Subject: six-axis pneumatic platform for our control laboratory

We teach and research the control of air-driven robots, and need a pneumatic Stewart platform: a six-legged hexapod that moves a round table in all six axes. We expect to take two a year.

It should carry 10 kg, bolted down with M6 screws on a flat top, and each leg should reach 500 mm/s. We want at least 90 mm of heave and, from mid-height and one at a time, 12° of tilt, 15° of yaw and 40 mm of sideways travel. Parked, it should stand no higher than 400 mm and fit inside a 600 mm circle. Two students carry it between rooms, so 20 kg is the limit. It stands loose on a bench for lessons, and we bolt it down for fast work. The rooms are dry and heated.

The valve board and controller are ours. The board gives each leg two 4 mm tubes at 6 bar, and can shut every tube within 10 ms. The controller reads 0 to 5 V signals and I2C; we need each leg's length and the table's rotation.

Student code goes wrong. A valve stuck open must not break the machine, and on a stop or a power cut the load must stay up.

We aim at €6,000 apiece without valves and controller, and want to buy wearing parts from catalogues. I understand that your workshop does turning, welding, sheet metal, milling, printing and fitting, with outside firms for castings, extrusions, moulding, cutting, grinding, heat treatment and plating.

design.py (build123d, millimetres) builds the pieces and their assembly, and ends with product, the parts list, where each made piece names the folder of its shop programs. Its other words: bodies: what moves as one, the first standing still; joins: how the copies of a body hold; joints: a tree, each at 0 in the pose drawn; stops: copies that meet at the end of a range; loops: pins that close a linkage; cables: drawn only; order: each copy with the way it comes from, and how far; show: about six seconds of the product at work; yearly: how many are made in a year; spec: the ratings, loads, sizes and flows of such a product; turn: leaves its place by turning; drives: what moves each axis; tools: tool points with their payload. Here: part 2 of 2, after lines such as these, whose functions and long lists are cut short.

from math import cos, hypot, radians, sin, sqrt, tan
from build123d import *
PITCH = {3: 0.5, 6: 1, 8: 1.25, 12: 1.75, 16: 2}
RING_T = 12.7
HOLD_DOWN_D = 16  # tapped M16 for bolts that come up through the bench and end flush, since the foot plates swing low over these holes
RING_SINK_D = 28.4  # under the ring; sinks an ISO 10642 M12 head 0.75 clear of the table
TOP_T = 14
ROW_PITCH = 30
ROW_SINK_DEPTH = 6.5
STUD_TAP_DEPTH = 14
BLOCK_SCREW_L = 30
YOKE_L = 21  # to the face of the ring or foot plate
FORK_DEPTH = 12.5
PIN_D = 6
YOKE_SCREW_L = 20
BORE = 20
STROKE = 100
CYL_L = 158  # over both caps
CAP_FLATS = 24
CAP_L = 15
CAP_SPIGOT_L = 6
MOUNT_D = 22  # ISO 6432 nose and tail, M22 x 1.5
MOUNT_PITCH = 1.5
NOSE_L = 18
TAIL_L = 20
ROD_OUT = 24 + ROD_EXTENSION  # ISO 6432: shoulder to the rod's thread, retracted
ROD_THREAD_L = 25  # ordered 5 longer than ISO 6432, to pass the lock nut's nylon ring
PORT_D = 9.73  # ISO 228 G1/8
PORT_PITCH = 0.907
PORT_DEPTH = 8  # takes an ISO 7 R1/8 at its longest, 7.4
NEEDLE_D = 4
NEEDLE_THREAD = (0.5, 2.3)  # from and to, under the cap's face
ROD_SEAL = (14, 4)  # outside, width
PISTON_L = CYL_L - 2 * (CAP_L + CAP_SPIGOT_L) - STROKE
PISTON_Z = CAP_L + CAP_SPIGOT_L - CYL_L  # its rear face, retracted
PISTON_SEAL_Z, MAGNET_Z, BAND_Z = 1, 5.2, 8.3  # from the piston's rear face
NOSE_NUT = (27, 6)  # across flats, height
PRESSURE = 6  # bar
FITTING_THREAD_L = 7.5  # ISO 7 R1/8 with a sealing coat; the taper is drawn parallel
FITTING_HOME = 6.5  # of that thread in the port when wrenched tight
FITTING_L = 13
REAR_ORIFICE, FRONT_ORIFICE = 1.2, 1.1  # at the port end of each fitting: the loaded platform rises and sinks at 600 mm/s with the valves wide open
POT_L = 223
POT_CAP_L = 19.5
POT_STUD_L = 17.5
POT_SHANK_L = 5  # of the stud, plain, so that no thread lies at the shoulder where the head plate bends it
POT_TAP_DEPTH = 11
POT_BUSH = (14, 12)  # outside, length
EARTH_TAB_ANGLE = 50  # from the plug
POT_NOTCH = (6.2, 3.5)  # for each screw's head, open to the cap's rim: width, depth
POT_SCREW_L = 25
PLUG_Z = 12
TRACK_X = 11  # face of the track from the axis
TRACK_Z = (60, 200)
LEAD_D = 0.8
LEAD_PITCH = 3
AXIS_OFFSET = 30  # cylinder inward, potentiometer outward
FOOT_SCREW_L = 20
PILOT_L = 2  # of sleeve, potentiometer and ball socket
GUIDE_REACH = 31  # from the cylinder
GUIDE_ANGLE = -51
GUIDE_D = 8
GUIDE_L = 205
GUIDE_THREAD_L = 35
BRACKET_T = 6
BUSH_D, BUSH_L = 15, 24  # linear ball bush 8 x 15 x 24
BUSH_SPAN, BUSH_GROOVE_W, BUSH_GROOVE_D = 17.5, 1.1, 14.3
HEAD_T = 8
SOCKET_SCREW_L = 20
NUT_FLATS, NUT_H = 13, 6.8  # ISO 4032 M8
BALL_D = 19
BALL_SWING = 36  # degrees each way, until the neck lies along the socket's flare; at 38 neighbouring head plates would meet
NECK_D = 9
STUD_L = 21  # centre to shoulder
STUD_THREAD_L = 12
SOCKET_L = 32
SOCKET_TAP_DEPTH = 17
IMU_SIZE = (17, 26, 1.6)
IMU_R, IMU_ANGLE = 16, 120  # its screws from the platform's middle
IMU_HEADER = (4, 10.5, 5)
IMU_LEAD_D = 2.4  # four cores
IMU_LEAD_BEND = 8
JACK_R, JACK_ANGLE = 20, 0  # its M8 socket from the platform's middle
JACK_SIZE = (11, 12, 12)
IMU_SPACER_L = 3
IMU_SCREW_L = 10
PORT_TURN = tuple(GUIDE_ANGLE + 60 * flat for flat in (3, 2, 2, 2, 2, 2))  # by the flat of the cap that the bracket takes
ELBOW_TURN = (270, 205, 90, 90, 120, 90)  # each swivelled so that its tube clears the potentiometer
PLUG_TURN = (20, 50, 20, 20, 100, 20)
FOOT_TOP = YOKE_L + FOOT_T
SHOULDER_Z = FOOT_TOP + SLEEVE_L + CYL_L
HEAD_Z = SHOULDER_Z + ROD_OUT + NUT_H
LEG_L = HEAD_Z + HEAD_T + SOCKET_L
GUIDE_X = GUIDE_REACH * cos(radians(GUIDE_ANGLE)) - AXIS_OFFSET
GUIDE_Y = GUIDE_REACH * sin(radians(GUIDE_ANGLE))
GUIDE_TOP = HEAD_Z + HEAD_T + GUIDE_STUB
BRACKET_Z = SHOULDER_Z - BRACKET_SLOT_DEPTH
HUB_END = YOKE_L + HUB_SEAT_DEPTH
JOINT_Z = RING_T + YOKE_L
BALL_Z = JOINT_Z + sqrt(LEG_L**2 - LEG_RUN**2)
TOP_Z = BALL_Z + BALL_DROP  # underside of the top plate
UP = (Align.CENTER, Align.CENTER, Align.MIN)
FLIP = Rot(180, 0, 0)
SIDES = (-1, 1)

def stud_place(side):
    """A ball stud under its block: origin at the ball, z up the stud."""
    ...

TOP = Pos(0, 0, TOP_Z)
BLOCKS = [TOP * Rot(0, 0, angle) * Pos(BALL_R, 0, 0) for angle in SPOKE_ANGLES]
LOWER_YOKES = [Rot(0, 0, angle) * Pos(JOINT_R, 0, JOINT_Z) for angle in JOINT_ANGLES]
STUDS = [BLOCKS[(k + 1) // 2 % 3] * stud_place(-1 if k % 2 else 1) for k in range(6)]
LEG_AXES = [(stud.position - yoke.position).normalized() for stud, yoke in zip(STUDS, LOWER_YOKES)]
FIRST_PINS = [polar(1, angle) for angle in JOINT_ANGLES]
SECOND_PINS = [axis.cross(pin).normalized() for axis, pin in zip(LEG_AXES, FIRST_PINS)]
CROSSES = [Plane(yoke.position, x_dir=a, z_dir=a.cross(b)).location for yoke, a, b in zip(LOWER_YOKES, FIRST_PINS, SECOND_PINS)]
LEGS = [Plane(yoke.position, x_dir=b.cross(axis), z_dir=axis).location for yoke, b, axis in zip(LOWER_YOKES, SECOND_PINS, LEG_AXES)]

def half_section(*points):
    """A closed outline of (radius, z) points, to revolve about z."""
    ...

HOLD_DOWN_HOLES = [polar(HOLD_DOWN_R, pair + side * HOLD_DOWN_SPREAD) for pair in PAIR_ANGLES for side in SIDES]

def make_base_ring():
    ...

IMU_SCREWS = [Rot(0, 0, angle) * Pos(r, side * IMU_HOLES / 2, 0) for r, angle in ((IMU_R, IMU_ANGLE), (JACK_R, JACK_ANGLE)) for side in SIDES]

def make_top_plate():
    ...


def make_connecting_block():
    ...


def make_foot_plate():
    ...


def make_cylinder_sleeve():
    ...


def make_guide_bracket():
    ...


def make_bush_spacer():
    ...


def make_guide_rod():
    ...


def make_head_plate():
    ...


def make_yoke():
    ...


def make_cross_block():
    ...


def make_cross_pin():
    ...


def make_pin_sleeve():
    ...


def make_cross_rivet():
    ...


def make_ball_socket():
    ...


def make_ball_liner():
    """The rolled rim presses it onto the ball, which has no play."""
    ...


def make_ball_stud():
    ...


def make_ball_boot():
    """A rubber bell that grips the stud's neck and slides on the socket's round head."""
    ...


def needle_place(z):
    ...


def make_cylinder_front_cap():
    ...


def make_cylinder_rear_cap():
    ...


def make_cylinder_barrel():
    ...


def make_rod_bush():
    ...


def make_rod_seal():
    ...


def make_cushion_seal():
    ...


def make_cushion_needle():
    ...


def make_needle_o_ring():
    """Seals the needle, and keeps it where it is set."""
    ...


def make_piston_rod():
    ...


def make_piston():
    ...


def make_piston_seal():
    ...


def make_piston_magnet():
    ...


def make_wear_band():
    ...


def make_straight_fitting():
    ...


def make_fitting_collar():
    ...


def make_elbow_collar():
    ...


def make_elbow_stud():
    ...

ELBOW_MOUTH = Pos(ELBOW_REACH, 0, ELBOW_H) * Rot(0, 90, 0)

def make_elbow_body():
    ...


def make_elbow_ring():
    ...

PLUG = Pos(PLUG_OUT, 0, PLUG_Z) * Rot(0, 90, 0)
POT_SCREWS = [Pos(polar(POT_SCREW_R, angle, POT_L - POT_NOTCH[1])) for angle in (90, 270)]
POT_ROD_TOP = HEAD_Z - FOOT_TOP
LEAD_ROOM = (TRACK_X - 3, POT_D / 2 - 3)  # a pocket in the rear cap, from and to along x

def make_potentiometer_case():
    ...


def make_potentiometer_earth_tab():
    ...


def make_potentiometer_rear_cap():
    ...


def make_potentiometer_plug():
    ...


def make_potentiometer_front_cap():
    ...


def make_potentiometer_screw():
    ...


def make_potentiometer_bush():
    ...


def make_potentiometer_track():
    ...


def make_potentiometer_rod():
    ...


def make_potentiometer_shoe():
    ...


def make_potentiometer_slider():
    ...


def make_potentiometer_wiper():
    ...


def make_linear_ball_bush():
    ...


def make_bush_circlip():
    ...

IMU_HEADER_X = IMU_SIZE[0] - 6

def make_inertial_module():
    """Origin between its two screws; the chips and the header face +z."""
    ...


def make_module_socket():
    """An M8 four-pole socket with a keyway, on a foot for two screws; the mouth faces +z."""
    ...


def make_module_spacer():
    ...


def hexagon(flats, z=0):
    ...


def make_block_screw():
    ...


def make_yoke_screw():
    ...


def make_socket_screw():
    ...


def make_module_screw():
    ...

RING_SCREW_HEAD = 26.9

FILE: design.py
def make_ring_screw():
    """ISO 10642 M12."""
    with BuildPart() as screw:
        revolve(half_section((0, -YOKE_SCREW_L), (4.8, -YOKE_SCREW_L), (6, 1.2 - YOKE_SCREW_L), (6, 6 - RING_SCREW_HEAD / 2), (RING_SCREW_HEAD / 2, 0), (0, 0)), Axis.Z)
        extrude(hexagon(8), amount=-5.3, mode=Mode.SUBTRACT)
    return screw.part


def make_foot_screw():
    """ISO 7380 M8."""
    with BuildPart() as screw:
        with BuildSketch(Plane.XZ):
            with BuildLine():
                Polyline((2.8, 4.4), (0, 4.4), (0, -FOOT_SCREW_L), (3.4, -FOOT_SCREW_L), (4, 0.6 - FOOT_SCREW_L), (4, 0), (7, 0), (7, 0.7))
                ThreePointArc((7, 0.7), (5.2, 3), (2.8, 4.4))
            make_face()
        revolve(axis=Axis.Z)
        extrude(hexagon(5, 4.4), amount=-2.6, mode=Mode.SUBTRACT)
    return screw.part


def nut(d, flats, height, collar=0):
    """A hexagon nut; with a collar, one with a nylon insert."""
    r, edge = flats / 2, 0.06 * flats
    with BuildPart() as part:
        revolve(half_section((0, 0), (r, 0), (1.16 * r, edge), (1.16 * r, height - edge), (r, height), (0, height)), Axis.Z)
        extrude(hexagon(flats), amount=height, mode=Mode.INTERSECT)
        if collar:
            with Locations((0, 0, height)):
                Cone(0.94 * r, 0.8 * r, collar, align=UP)
        Hole(d / 2)
    return part.part


def make_rod_lock_nut():
    return nut(8, NUT_FLATS, NUT_H, 2.4)


def make_rod_nut():
    return nut(8, NUT_FLATS, NUT_H)


def make_nose_nut():
    return nut(MOUNT_D, *NOSE_NUT)


# ================================================================ places
CYLINDERS = [leg * Pos(-AXIS_OFFSET, 0, SHOULDER_Z) * Rot(0, 0, turn) for leg, turn in zip(LEGS, PORT_TURN)]
PISTONS = [place * Pos(0, 0, PISTON_Z) for place in CYLINDERS]
FITTING_X = CAP_FLATS / 2 + FITTING_THREAD_L - FITTING_HOME
REAR_PORTS = [place * Pos(FITTING_X, 0, CAP_L / 2 - CYL_L) * Rot(0, 90, 0) for place in CYLINDERS]
FRONT_PORTS = [place * Pos(FITTING_X, 0, -CAP_L / 2) * Rot(0, 90, 0) for place in CYLINDERS]
ELBOWS = [port * Rot(0, 0, turn) for port, turn in zip(FRONT_PORTS, ELBOW_TURN)]
BRACKETS = [leg * Pos(-AXIS_OFFSET, 0, BRACKET_Z) * Rot(0, 0, GUIDE_ANGLE) for leg in LEGS]
BUSHES = [bracket * Pos(GUIDE_REACH, 0, BRACKET_T / 2) for bracket in BRACKETS]
BUSH_ENDS = (Rot(0, 0, 45), Rot(0, 0, 225) * FLIP)  # over and under the bracket
POTS = [leg * Pos(AXIS_OFFSET, 0, FOOT_TOP) * Rot(0, 0, turn) for leg, turn in zip(LEGS, PLUG_TURN)]
HEADS = [leg * Pos(0, 0, HEAD_Z) for leg in LEGS]
SOCKETS = [leg * Pos(0, 0, LEG_L) for leg in LEGS]
IMU = TOP * Rot(0, 0, IMU_ANGLE) * Pos(IMU_R, 0, -IMU_SPACER_L) * FLIP
JACK = TOP * Rot(0, 0, JACK_ANGLE) * Pos(JACK_R, 0, 0) * FLIP


def at(piece, places, *offsets):
    """Copies of a piece: on each place, one at each offset."""
    return [place * offset * piece for place in places for offset in offsets or (Location(),)]


if __name__ == "__main__":
    yoke = make_yoke()
    inner_face = CAP_L + CAP_SPIGOT_L
    assembly = Compound(children=[
        Location((0, 0, 0)) * make_base_ring(),  # Base ring-1
        TOP * make_top_plate(),  # Top plate-1
        *at(make_connecting_block(), BLOCKS),  # Connecting block
        *at(make_block_screw(), BLOCKS, *[Pos(side * ROW_PITCH / 2, 0, TOP_T - ROW_SINK_DEPTH) for side in SIDES]),  # Block screw
        IMU * make_inertial_module(),  # Inertial module-1
        JACK * make_module_socket(),  # Module socket-1
        *at(make_module_spacer(), [TOP], *[place * FLIP for place in IMU_SCREWS[:2]]),  # Module spacer
        *at(make_module_screw(), [TOP], *[place * FLIP * Pos(0, 0, IMU_SPACER_L + IMU_SIZE[2]) for place in IMU_SCREWS]),  # Module screw
        *at(yoke, LOWER_YOKES),  # Yoke
        *at(yoke, LEGS, Rot(0, 0, 90) * FLIP),  # Yoke
        *at(make_ring_screw(), LOWER_YOKES, Pos(0, 0, (RING_SINK_D - RING_SCREW_HEAD) / 2 - JOINT_Z) * FLIP),  # Ring screw
        *at(make_cross_block(), CROSSES),  # Cross block
        *at(make_cross_pin(), CROSSES, Rot(0, 90, 0)),  # Cross pin
        *at(make_pin_sleeve(), CROSSES, *[Pos(0, side * PIN_D / 2, 0) * Rot(-side * 90, 0, 0) for side in SIDES]),  # Pin sleeve
        *at(make_cross_rivet(), CROSSES, Rot(90, 0, 0)),  # Cross rivet
        *at(make_foot_plate(), LEGS, Pos(0, 0, YOKE_L)),  # Foot plate
        *at(make_yoke_screw(), LEGS, Pos(0, 0, FOOT_TOP)),  # Yoke screw
        *at(make_foot_screw(), LEGS, *[Pos(side * AXIS_OFFSET, 0, YOKE_L) * FLIP for side in SIDES]),  # Foot screw
        *at(make_cylinder_sleeve(), LEGS, Pos(-AXIS_OFFSET, 0, FOOT_TOP)),  # Cylinder sleeve
        *at(make_cylinder_rear_cap(), CYLINDERS, Pos(0, 0, -CYL_L)),  # Cylinder rear cap
        *at(make_cylinder_barrel(), CYLINDERS, Pos(0, 0, CAP_L - CYL_L)),  # Cylinder barrel
        *at(make_cylinder_front_cap(), CYLINDERS),  # Cylinder front cap
        *at(make_rod_bush(), CYLINDERS),  # Rod bush
        *at(make_rod_seal(), CYLINDERS, Pos(0, 0, NOSE_L - 1 - ROD_SEAL[1])),  # Rod seal
        *at(make_cushion_seal(), CYLINDERS, Pos(0, 0, inner_face - 1 - CYL_L) * FLIP, Pos(0, 0, 1 - inner_face)),  # Cushion seal
        *at(make_cushion_needle(), CYLINDERS, needle_place(CAP_L / 2 - CYL_L), needle_place(-CAP_L / 2)),  # Cushion needle
        *at(make_needle_o_ring(), CYLINDERS, needle_place(CAP_L / 2 - CYL_L), needle_place(-CAP_L / 2)),  # Needle O-ring
        *at(make_piston_rod(), CYLINDERS),  # Piston rod
        *at(make_piston(), PISTONS),  # Piston
        *at(make_piston_seal(), PISTONS, Pos(0, 0, PISTON_SEAL_Z), Pos(0, 0, PISTON_L - PISTON_SEAL_Z) * FLIP),  # Piston seal
        *at(make_piston_magnet(), PISTONS, Pos(0, 0, MAGNET_Z)),  # Piston magnet
        *at(make_wear_band(), PISTONS, Pos(0, 0, BAND_Z)),  # Wear band
        *at(make_straight_fitting(), REAR_PORTS),  # Straight fitting
        *at(make_fitting_collar(), REAR_PORTS, Pos(0, 0, FITTING_L)),  # Fitting collar
        *at(make_elbow_stud(), FRONT_PORTS),  # Elbow stud
        *at(make_elbow_body(), ELBOWS),  # Elbow body
        *at(make_elbow_ring(), ELBOWS, ELBOW_MOUTH),  # Elbow ring
        *at(make_elbow_collar(), ELBOWS, ELBOW_MOUTH),  # Elbow collar
        *at(make_guide_bracket(), BRACKETS),  # Guide bracket
        *at(make_nose_nut(), BRACKETS, Pos(0, 0, BRACKET_T) * Rot(0, 0, 30)),  # Nose nut
        *at(make_linear_ball_bush(), BUSHES, Pos(0, 0, -BUSH_L / 2)),  # Linear ball bush
        *at(make_bush_spacer(), BUSHES, *[end * Pos(0, 0, BRACKET_T / 2) for end in BUSH_ENDS]),  # Bush spacer
        *at(make_bush_circlip(), BUSHES, *[end * Pos(0, 0, BUSH_SPAN / 2 - BUSH_GROOVE_W) for end in BUSH_ENDS]),  # Bush circlip
        *at(make_guide_rod(), LEGS, Pos(GUIDE_X, GUIDE_Y, GUIDE_TOP - GUIDE_L)),  # Guide rod
        *at(make_potentiometer_rear_cap(), POTS),  # Potentiometer rear cap
        *at(make_potentiometer_plug(), POTS, PLUG),  # Potentiometer plug
        *at(make_potentiometer_earth_tab(), POTS, Rot(0, 0, EARTH_TAB_ANGLE)),  # Potentiometer earth tab
        *at(make_potentiometer_case(), POTS),  # Potentiometer case
        *at(make_potentiometer_track(), POTS),  # Potentiometer track
        *at(make_potentiometer_front_cap(), POTS),  # Potentiometer front cap
        *at(make_potentiometer_screw(), POTS, *POT_SCREWS),  # Potentiometer screw
        *at(make_potentiometer_bush(), POTS, Pos(0, 0, POT_L - 2 - POT_BUSH[1])),  # Potentiometer bush
        *at(make_potentiometer_rod(), POTS),  # Potentiometer rod
        *at(make_potentiometer_shoe(), POTS),  # Potentiometer shoe
        *at(make_potentiometer_slider(), POTS),  # Potentiometer slider
        *at(make_potentiometer_wiper(), POTS),  # Potentiometer wiper
        *at(make_head_plate(), HEADS),  # Head plate
        *at(make_rod_nut(), HEADS, Pos(-AXIS_OFFSET, 0, 0) * FLIP, *[Pos(GUIDE_X, GUIDE_Y, -n * NUT_H) * FLIP for n in range(2)]),  # Rod nut
        *at(make_rod_lock_nut(), HEADS, *[Pos(side * AXIS_OFFSET, 0, HEAD_T) for side in SIDES], Pos(GUIDE_X, GUIDE_Y, HEAD_T)),  # Rod lock nut
        *at(make_socket_screw(), HEADS, FLIP),  # Socket screw
        *at(make_ball_socket(), SOCKETS),  # Ball socket
        *at(make_ball_liner(), SOCKETS),  # Ball liner
        *at(make_ball_boot(), STUDS),  # Ball boot
        *at(make_ball_stud(), STUDS),  # Ball stud
    ])


# ================================================================ product
def xyz(v):
    return [round(c, 4) for c in (v.position if isinstance(v, Location) else v)]


def z_of(place, sign=1):
    return xyz(Plane(place).z_dir * sign)


def named(k, *pieces):
    """The copies of leg k (0 to 5); a piece that each leg has twice is given as (name, 2)."""
    counted = [piece if isinstance(piece, tuple) else (piece, 1) for piece in pieces]
    return [f"{name}-{k * count + n + 1}" for name, count in counted for n in range(count)]


def thread(male, d, start, end, pitch=None):
    """A thread between two heights on z, or between two points."""
    start, end = ([0, 0, p] if isinstance(p, (int, float)) else list(p) for p in (start, end))
    return {"male": male, "d": d, "pitch": pitch or PITCH[d], "from": start, "to": end}


def port_thread(z):
    return thread(False, PORT_D, (CAP_FLATS / 2, 0, z), (CAP_FLATS / 2 - PORT_DEPTH, 0, z), PORT_PITCH)


def needle_thread(z):
    return thread(False, NEEDLE_D, xyz(needle_place(z)), xyz(needle_place(z) * Pos(0, 0, -NEEDLE_THREAD[1] - 0.1)), 0.5)


def made(name, material, finish, *threads):
    return {name: {"folder": name.lower().replace(" ", "_"), "material": material, "finish": finish, **({"threads": list(threads)} if threads else {})}}


def bought(unit, material, finish, grams, *threads):
    return {"bought": unit, "material": material, "finish": finish, "grams": grams, **({"threads": list(threads)} if threads else {})}


def strokes(x=0, y=0, z=0, roll=0, pitch=0, yaw=0):
    """The six strokes that hold the platform in a pose, measured from where it rests."""
    pose = Pos(x, y, z + BALL_Z) * Rot(roll, pitch, yaw) * Pos(0, 0, -BALL_Z)
    return {f"leg {k + 1}": round(((pose * STUDS[k]).position - LOWER_YOKES[k].position).length - LEG_L, 1) for k in range(6)}


ALUMINIUM = "aluminium 6061-T6"
CYLINDER = "round air cylinder ISO 6432, 20 x 100, cushioned, magnetic piston, hard-chromed rod in quenched and tempered 42CrMo4 extended 5 mm, rod thread 25 long, 188 N at 6 bar"
POTENTIOMETER = "linear potentiometer, rod type with two rod bearings, hard-chromed rod in quenched and tempered 42CrMo4, 100 mm, 3k, four-pole plug"
FITTING = f"compact push-in fitting R1/8 with a fixed {REAR_ORIFICE} mm orifice, thread coated with sealant, 4 mm tube, straight, 10 bar"
ELBOW = f"compact push-in elbow R1/8 with a fixed {FRONT_ORIFICE} mm orifice, thread coated with sealant, 4 mm tube, swivelling, 10 bar"
UNIVERSAL_JOINT = "pin-and-block universal joint 24 x 48, hardened pins, hubs tapped M12 with flats 22 across, 45 degrees"
BALL_JOINT = f"axial ball joint M8, ball {BALL_D}, neck {NECK_D}, {BALL_SWING} degrees each way, preloaded liner, greased, with boot"

CROSS_PARTS = ("Cross block", "Cross pin", ("Pin sleeve", 2), "Cross rivet")
CYLINDER_BODY = ("Cylinder rear cap", "Cylinder barrel", "Cylinder front cap", "Rod bush", "Rod seal", ("Cushion seal", 2), ("Cushion needle", 2), ("Needle O-ring", 2))
CYLINDER_ROD = ("Piston rod", "Piston", ("Piston seal", 2), "Piston magnet", "Wear band")
POT_BODY = ("Potentiometer rear cap", "Potentiometer plug", "Potentiometer earth tab", "Potentiometer case", "Potentiometer track", "Potentiometer front cap", ("Potentiometer screw", 2), "Potentiometer bush")
POT_ROD = ("Potentiometer rod", "Potentiometer shoe", "Potentiometer slider", "Potentiometer wiper")
FITTING_PARTS = ("Straight fitting", "Fitting collar")
ELBOW_PARTS = ("Elbow stud", "Elbow body", "Elbow ring", "Elbow collar")


def leg_bodies(k):
    return {
        f"cross {k + 1}": named(k, *CROSS_PARTS),
        f"lower leg {k + 1}": [f"Yoke-{k + 7}", *named(k, "Foot plate", "Yoke screw", ("Foot screw", 2), "Cylinder sleeve", *CYLINDER_BODY, *FITTING_PARTS, *ELBOW_PARTS,
                                                       "Guide bracket", "Nose nut", "Linear ball bush", ("Bush spacer", 2), ("Bush circlip", 2), *POT_BODY)],
        f"upper leg {k + 1}": named(k, *CYLINDER_ROD, *POT_ROD, "Guide rod", "Head plate", ("Rod nut", 3), ("Rod lock nut", 3), "Socket screw", "Ball socket", "Ball liner"),
    }


def leg_joins(k):
    return [
        *[[clip, *named(k, "Linear ball bush"), "snap"] for clip in named(k, ("Bush circlip", 2))],
        # Inside bought units, as their makers join them; the collars also slide 1 mm and the elbow swivels on its stud
        [*named(k, "Ball boot", "Ball stud"), "press"],  # rubber, stretched over the neck
        [*named(k, "Fitting collar", "Straight fitting"), "snap"],
        [*named(k, "Elbow collar", "Elbow body"), "snap"],
        [*named(k, "Elbow body", "Elbow stud"), "press"],
        [*named(k, "Potentiometer track", "Potentiometer case"), "glue"],
        [*named(k, "Potentiometer plug", "Potentiometer rear cap"), "press"],
        [*named(k, "Potentiometer earth tab", "Potentiometer rear cap"), "press"],
        [*named(k, "Potentiometer shoe", "Potentiometer rod"), "press"],
        [*named(k, "Potentiometer slider", "Potentiometer rod"), "press"],
        [*named(k, "Potentiometer wiper", "Potentiometer slider"), "glue"],
    ]


def leg_joints(k):
    n, centre = k + 1, xyz(LOWER_YOKES[k])
    return [
        {"name": f"first pivot {n}", "type": "hinge", "on": "base", "moves": f"cross {n}", "at": centre, "axis": xyz(FIRST_PINS[k]), "range": [-30, 30]},
        {"name": f"second pivot {n}", "type": "hinge", "on": f"cross {n}", "moves": f"lower leg {n}", "at": centre, "axis": xyz(SECOND_PINS[k]), "range": [-30, 30]},
        {"name": f"leg {n}", "type": "slide", "on": f"lower leg {n}", "moves": f"upper leg {n}", "at": xyz(CYLINDERS[k]), "axis": xyz(LEG_AXES[k]), "range": [0, STROKE],
         "after": {f"leg {other + 1}": STROKE / 2 for other in range(6) if other != k}},  # the ball joints let one leg run its whole stroke only with the others near mid-stroke
    ]


def pot_leads(k):
    """Both ends of the track and the collector, down the case to the plug."""
    body, pot = f"lower leg {k + 1}", POTS[k]
    down, out = z_of(pot, -1), z_of(pot * PLUG)
    x = TRACK_X - LEAD_D / 2
    return [{"d": LEAD_D, "finish": f"{colour} plastic", "through": [
        [body, xyz(pot * Pos(x, y, TRACK_Z[0] + 3)), down],
        [body, xyz(pot * Pos(x, y, PLUG_Z + 4)), down],
        [body, xyz(pot * Pos(x + 4, y, PLUG_Z)), out],
        [body, xyz(pot * Pos(LEAD_ROOM[1] + 2, y, PLUG_Z)), out]]} for colour, y in (("red", -LEAD_PITCH), ("yellow", 0), ("blue", LEAD_PITCH))]


def module_lead():
    """5 V, ground, clock and data in one sheath, in a loop from the header round the centre hole to the socket."""
    top, (_, length, h) = IMU_SIZE[2] + IMU_HEADER[2], JACK_SIZE
    start, end = IMU * Pos(IMU_HEADER_X, 0, top), JACK * Pos(0, -length / 2, h - IMU_LEAD_D)
    across = (end.position - start.position).project_to_plane(Plane.XY).normalized()
    crown = (start * Pos(0, 0, IMU_LEAD_BEND)).position + across * IMU_LEAD_BEND
    return {"d": IMU_LEAD_D, "finish": "grey plastic", "through": [
        ["platform", xyz(start), z_of(IMU)], ["platform", xyz(crown), xyz(across)], ["platform", xyz(end), xyz(Plane(JACK).y_dir)]]}


def air_flows(k):
    """From each fitting's mouth into its chamber; the same passage exhausts it."""
    chambers = (CYLINDERS[k] * Pos(0, 0, 5 - CYL_L), CYLINDERS[k] * Pos(0, BORE / 2 - 3, -CYL_L / 2))
    mouths = (REAR_PORTS[k] * Pos(0, 0, FITTING_L), ELBOWS[k] * ELBOW_MOUTH)
    return [{"of": "air", "bar": PRESSURE, "in": xyz(mouth), "out": xyz(chamber)} for mouth, chamber in zip(mouths, chambers)]


def put(copies, way=None, travel=30):
    return {"put": copies, "from": way, "travel": travel} if way else {"put": copies}


def leg_steps(k):
    """One leg, built on the bench with both its joints."""
    n, up, down = k + 1, xyz(LEG_AXES[k]), xyz(-LEG_AXES[k])
    *seat_nuts, jam_nut = named(k, ("Rod nut", 3))  # two jammed together set the guide rod's height
    return [
        {"group": f"head {n}", "steps": [
            put(named(k, "Ball socket", "Ball liner", "Ball stud", "Ball boot")),
            put(named(k, "Head plate"), down),
            put(named(k, "Socket screw"), down)]},
        {"group": f"guide {n}", "steps": [
            put(named(k, "Guide bracket")),
            put(named(k, "Linear ball bush"), up),
            *[put([copy], way) for piece in ("Bush spacer", "Bush circlip") for copy, way in zip(named(k, (piece, 2)), (up, down))]]},
        {"group": f"drive {n}", "steps": [
            put(named(k, *CYLINDER_BODY, *CYLINDER_ROD)),
            put(named(k, "Cylinder sleeve"), down),
            put(named(k, *FITTING_PARTS), z_of(REAR_PORTS[k])),
            put(named(k, *ELBOW_PARTS), z_of(FRONT_PORTS[k])),
            put([f"@guide {n}"], up, 70),
            put(named(k, "Nose nut"), up, 60),
            put(named(k, "Guide rod"), down, 70),
            put([jam_nut], up),
            put(seat_nuts, up)]},
        {"group": f"leg {n}", "steps": [
            put([f"Yoke-{n}", f"Yoke-{n + 6}", *named(k, *CROSS_PARTS)]),
            put(named(k, "Foot plate"), up),
            put(named(k, "Yoke screw"), up),
            put([f"@drive {n}"], up),
            put(named(k, *POT_BODY, *POT_ROD), up),
            put([f"@head {n}"], up),  # its three holes turn the drive on its pilot until the guide rod runs true
            put(named(k, ("Rod lock nut", 3)), up, 12),  # tightened with the leg stroked by hand and drawn in
            put(named(k, ("Foot screw", 2)), down)]},  # last, so that they keep the rods as they run
    ]


product = {
    "name": "Pneumatic Gough-Stewart platform, six-axis parallel robot",
    "yearly": 2,
    "pieces": {
        **made("Base ring", "mild steel S235", "zinc steel", *[thread(False, HOLD_DOWN_D, xyz(hole), xyz(hole + (0, 0, RING_T))) for hole in HOLD_DOWN_HOLES]),
        **made("Top plate", ALUMINIUM, "aluminium"),
        **made("Connecting block", ALUMINIUM, "aluminium", *[thread(False, 8, xyz(stud_place(side) * Pos(0, 0, STUD_L)), xyz(stud_place(side) * Pos(0, 0, STUD_L + STUD_TAP_DEPTH))) for side in SIDES]),
        **made("Foot plate", ALUMINIUM, "aluminium"),
        **made("Cylinder sleeve", ALUMINIUM, "aluminium"),
        **made("Guide bracket", ALUMINIUM, "aluminium"),
        **made("Bush spacer", ALUMINIUM, "aluminium"),
        **made("Guide rod", "steel C45", "ground steel", thread(True, GUIDE_D, GUIDE_L - GUIDE_THREAD_L, GUIDE_L)),
        **made("Head plate", ALUMINIUM, "aluminium"),
        "Yoke": bought(UNIVERSAL_JOINT, "case-hardening steel 16MnCr5", "nickel", 42, thread(False, 12, -HUB_END, -FORK_DEPTH)),
        "Cross block": bought(UNIVERSAL_JOINT, "case-hardening steel 16MnCr5", "steel", 9),
        "Cross pin": bought(UNIVERSAL_JOINT, "bearing steel 100Cr6", "ground steel", 4.8),
        "Pin sleeve": bought(UNIVERSAL_JOINT, "bearing steel 100Cr6", "ground steel", 1.4),
        "Cross rivet": bought(UNIVERSAL_JOINT, "cold-heading steel C10C", "steel", 1.4),
        "Ball socket": bought(BALL_JOINT, "steel C45", "zinc steel", 35, thread(False, 8, -SOCKET_L - PILOT_L, SOCKET_TAP_DEPTH - SOCKET_L - PILOT_L)),
        "Ball liner": bought(BALL_JOINT, "acetal (POM)", "white plastic", 1),
        "Ball stud": bought(BALL_JOINT, "alloy steel 42CrMo4", "blackened steel", 42, thread(True, 8, STUD_L, STUD_L + STUD_THREAD_L)),
        "Ball boot": bought(BALL_JOINT, "rubber CR", "black rubber", 2.3),
        "Cylinder rear cap": bought(CYLINDER, "aluminium", "aluminium", 32, thread(True, MOUNT_D, 0, -TAIL_L, MOUNT_PITCH), port_thread(CAP_L / 2), needle_thread(CAP_L / 2)),
        "Cylinder barrel": bought(CYLINDER, "stainless steel 304", "polished stainless steel", 43),
        "Cylinder front cap": bought(CYLINDER, "aluminium", "aluminium", 32, thread(True, MOUNT_D, 0, NOSE_L, MOUNT_PITCH), port_thread(-CAP_L / 2), needle_thread(-CAP_L / 2)),
        "Rod bush": bought(CYLINDER, "sintered bronze", "bronze", 3.7),
        "Rod seal": bought(CYLINDER, "rubber NBR", "black rubber", 0.4),
        "Cushion seal": bought(CYLINDER, "rubber NBR", "black rubber", 0.2),
        "Cushion needle": bought(CYLINDER, "brass", "brass", 0.3, thread(True, NEEDLE_D, -NEEDLE_THREAD[0], -NEEDLE_THREAD[1], 0.5)),
        "Needle O-ring": bought(CYLINDER, "rubber NBR", "black rubber", 0.01),
        "Piston rod": bought(CYLINDER, "alloy steel 42CrMo4", "chrome", 75, thread(True, 8, ROD_OUT, ROD_OUT + ROD_THREAD_L)),
        "Piston": bought(CYLINDER, "aluminium", "aluminium", 10),
        "Piston seal": bought(CYLINDER, "rubber NBR", "black rubber", 0.5),
        "Piston magnet": bought(CYLINDER, "bonded ferrite", "dark grey plastic", 1.2),
        "Wear band": bought(CYLINDER, "acetal (POM)", "white plastic", 0.3),
        "Nose nut": bought("cylinder mounting nut M22 x 1.5, 27 across flats", "steel", "zinc steel", 12, thread(False, MOUNT_D, 0, NOSE_NUT[1], MOUNT_PITCH)),
        "Straight fitting": bought(FITTING, "brass", "brass", 10, thread(True, PORT_D, 0, -FITTING_THREAD_L, PORT_PITCH)),
        "Fitting collar": bought(FITTING, "acetal (POM)", "#2f45c8 plastic", 0.3),
        "Elbow stud": bought(ELBOW, "brass", "nickel", 7, thread(True, PORT_D, 0, -FITTING_THREAD_L, PORT_PITCH)),
        "Elbow body": bought(ELBOW, "PBT", "black plastic", 2.2),
        "Elbow ring": bought(ELBOW, "stainless steel 304", "polished stainless steel", 0.5),
        "Elbow collar": bought(ELBOW, "acetal (POM)", "#5a55c0 plastic", 0.3),
        "Potentiometer rear cap": bought(POTENTIOMETER, "aluminium", "black paint", 50, thread(False, 8, -PILOT_L, POT_TAP_DEPTH)),
        "Potentiometer plug": bought(POTENTIOMETER, "PA6-GF30", "black plastic", 2),
        "Potentiometer earth tab": bought(POTENTIOMETER, "brass", "nickel", 0.2),
        "Potentiometer case": bought(POTENTIOMETER, "aluminium", "aluminium", 160, *[thread(False, 3, xyz(screw * Pos(0, 0, POT_NOTCH[1] - POT_CAP_L)), xyz(screw * Pos(0, 0, -POT_SCREW_L - 2))) for screw in POT_SCREWS]),
        "Potentiometer track": bought(POTENTIOMETER, "FR4", "#2a2f2a plastic", 5),
        "Potentiometer front cap": bought(POTENTIOMETER, "aluminium", "black paint", 45),
        "Potentiometer screw": bought(POTENTIOMETER, "steel", "blackened steel", 1.8, thread(True, 3, 0, -POT_SCREW_L)),
        "Potentiometer bush": bought(POTENTIOMETER, "sintered bronze", "bronze", 6),
        "Potentiometer rod": bought(POTENTIOMETER, "alloy steel 42CrMo4", "chrome", 130, thread(True, 8, POT_ROD_TOP + POT_SHANK_L, POT_ROD_TOP + POT_STUD_L)),
        "Potentiometer shoe": bought(POTENTIOMETER, "acetal (POM)", "white plastic", 4.7),
        "Potentiometer slider": bought(POTENTIOMETER, "PBT-GF30", "white plastic", 9),
        "Potentiometer wiper": bought(POTENTIOMETER, "phosphor bronze", "brass", 0.3),
        "Linear ball bush": bought("linear ball bush 8 x 15 x 24, standard, 274 N", "bearing steel", "ground steel", 16),
        "Bush circlip": bought("shaft circlip DIN 471 15 x 1, groove 14.3 x 1.1", "spring steel", "blackened spring steel", 0.7),
        "Inertial module": bought("GY-80 inertial module, 5 V, I2C", "FR4", "#1c4c9c plastic", 3),
        "Module socket": bought("M8 four-pole socket on a screw foot, with a four-core lead, 30 V, 3 A", "PA6-GF30", "black plastic", 4),
        "Module spacer": bought("round spacer M3 x 3, bore 3.2, outside 6, nylon", "PA6", "white plastic", 0.07),
        "Module screw": {"bought": f"ISO4762 M3x{IMU_SCREW_L}"},
        "Block screw": {"bought": f"ISO4762 M6x{BLOCK_SCREW_L}", "finish": "zinc steel"},
        "Ring screw": {"bought": f"ISO10642 M12x{YOKE_SCREW_L}", "finish": "blackened steel"},
        "Yoke screw": {"bought": f"ISO4762 M12x{YOKE_SCREW_L}", "finish": "blackened steel"},
        "Foot screw": {"bought": f"ISO7380 M8x{FOOT_SCREW_L}", "finish": "zinc steel"},
        "Socket screw": {"bought": f"ISO4762 M8x{SOCKET_SCREW_L}", "finish": "zinc steel"},
        "Rod nut": {"bought": "ISO4032 M8", "finish": "zinc steel"},
        "Rod lock nut": {"bought": "ISO7040 M8", "finish": "zinc steel"},
    },
    "bodies": {
        "base": ["Base ring-1", *[name for k in range(6) for name in named(k, "Yoke", "Ring screw")]],
        **{name: copies for k in range(6) for name, copies in leg_bodies(k).items()},
        "platform": named(0, "Top plate", "Inertial module", "Module socket", ("Module spacer", 2), ("Module screw", 4), ("Connecting block", 3), ("Block screw", 6), ("Ball stud", 6), ("Ball boot", 6)),
    },
    "joins": [join for k in range(6) for join in leg_joins(k)],

    # Ranges count from the resting pose. The controller works out each pose and refuses any that turns a ball more than 30 of its 36 degrees,
    # or bends a universal joint more than 40 of its 45.
    # A first run, and every run after tubes or plugs were off, is made at 2 bar.
    # All six ball joints are alike: a cone of 36 degrees about the stud, and a turn that only the other legs limit; one is listed with ranges
    "joints": [
        *[joint for k in range(6) for joint in leg_joints(k)],
        {"name": "ball 1", "type": "ball", "on": "upper leg 1", "moves": "platform", "at": xyz(STUDS[0]), "axis": xyz(LEG_AXES[0]), "range": {"tilt": [-28, 28], "lean": [-28, 28], "turn": [-60, 60]}},
    ],
    "loops": [{"between": [f"upper leg {k + 1}", "platform"], "type": "ball", "at": xyz(STUDS[k]), "axis": xyz(LEG_AXES[k])} for k in range(1, 6)],
    "stops": [{"joint": f"leg {k + 1}", "at": end, "between": named(k, "Piston", cap)} for k in range(6) for end, cap in ((0, "Cylinder rear cap"), (STROKE, "Cylinder front cap"))],
    # Rated is the push at 6 bar, peak at 6.3; the pull is 158 N. Inside the ball joints' cones, payload and own weight ask 110 N of a leg at most.
    "drives": [{"joint": f"leg {k + 1}", "by": named(k, "Cylinder barrel", "Piston rod"), "rated": 188, "peak": 198, "speed": 500, "brake": False} for k in range(6)],
    # On a loose ring the controller holds the platform to 0.3 g, half of what slides the ring. For more, the finished robot is bolted down from
    # under the bench: six M16 bolts with large washers go 10 to 12 into the ring, so that neither bolt nor tool stands under a foot plate.
    "tools": [{"on": "Top plate-1", "at": [0, 0, round(TOP_Z + TOP_T, 1)], "payload_kg": 10}],
    # Air, 6 bar, from a compressor through a filter, regulator and soft-start dump valve to six 5/3 proportional valves of 700 l/min off the frame.
    #   Each feeds one cylinder by two 4 mm tubes of 1 m, to the straight fitting (out) and the elbow (in). Each of the twelve tubes starts, on the
    #   valve board, at a holding valve of its own (2/2 poppet, shut by its spring in 10 ms, tight both ways, 200 l/min) and then a 10 bar sensor.
    # 24 V, 10 A, fused, from a bench supply: six proportional valves (1.1 A each at most, 0 to 10 V set point), twelve holding valves (0.15 A each)
    #   and the dump valve (0.1 A) behind the stop relay; twelve pressure sensors (0.03 A each) ahead of it; 8.9 A in all.
    #   The latching stop button drops the relay, and so do the controller's watchdog, a leg 15 mm off its set point, a ball past 32 degrees,
    #   a universal joint past 42 and a signal out of range.
    #   Then, as on loss of 24 V, the holding valves shut and only the supply is vented. No chamber opens to another or to the air, so each leg
    #   stands on its own trapped air and the platform stays up with its payload, but left long it creeps down as the seals leak; it lifts off only once the rod sides read the 3 bar that this takes.
    #   After a stop the supply is filled first; the controller takes the legs over where they stand, lowers the platform, and vents them at rest.
    # 5 V, 0.5 A, from the controller: six potentiometers as dividers (1.7 mA each, wiper to an analogue input with a 1M pull-down, so that a lost
    #   signal reads out of range), each by its keyed four-pole plug, and the inertial module (10 mA, I2C) by a four-core lead and the M8 socket under the hub.
    # The robot stands unplugged: tubes and cables belong to the valve board, and end at these fittings and plugs. Each leg's three lines are
    #   tied to its barrel and, after a loop round its universal joint, to the ring; the module's cable hangs down the middle, clear of the legs.
    "cables": [*[lead for k in range(6) for lead in pot_leads(k)], module_lead()],
    # Screws, studs and plain nuts go in with medium thread-locker. They bear on aluminium: M12 is tightened to 35 N m, M8 to 12 and M6 to 7.
    # Lock nuts take this on top of their running torque; those on the potentiometers' rods, which are held by their hexagon sockets, only 6 N m.
    # The ring stands on blocks, and the top plate on a post in its centre hole, 20 mm over its place. Each leg is screwed into its block by the
    # stud's flats and hangs there; then one at a time is drawn out along its own slide into its seat, and screwed from below. The post comes out last.
    "order": [
        put(["Base ring-1"]),
        *[step for k in range(6) for step in leg_steps(k)],
        {"group": "top", "steps": [
            put(["Top plate-1"]),
            put(named(0, ("Module spacer", 2)), [0, 0, -1]),
            put(["Inertial module-1"], [0, 0, -1]),
            put(["Module socket-1"], [0, 0, -1]),
            put(named(0, ("Module screw", 4)), [0, 0, -1]),
            *[step for b in range(3) for step in (put(named(b, "Connecting block"), [0, 0, -1]), put(named(b, ("Block screw", 2)), [0, 0, 1], 50))],
            *[put([f"@leg {k + 1}"], z_of(STUDS[k], -1), 20) for k in range(6)]]},
        put(["@top"], [0, 0, 1]),
        *[put(named(k, "Ring screw"), [0, 0, -1]) for k in range(6)],
    ],
    "show": [
        {"move": strokes(z=100), "seconds": 1},
        {"move": strokes(z=55, roll=14), "seconds": 0.9},
        {"move": strokes(z=55, pitch=14), "seconds": 0.8},
        {"move": strokes(z=55, x=50), "seconds": 0.8},
        {"move": strokes(z=55, y=-50), "seconds": 0.8},
        {"move": strokes(z=55, yaw=18), "seconds": 0.8},
        {"move": strokes(), "seconds": 0.9},
    ],
    "spec": {
        "grams": 17000,
        "mates": [["Cylinder rear cap-1", "G1/8"], ["Cylinder front cap-1", "G1/8"], ["Base ring-1", f"M{HOLD_DOWN_D}"]],
        "loads": [{"in": f"Cylinder barrel-{k + 1}", "bar": PRESSURE} for k in range(6)],
        "flows": [flow for k in range(6) for flow in air_flows(k)],
    },
}
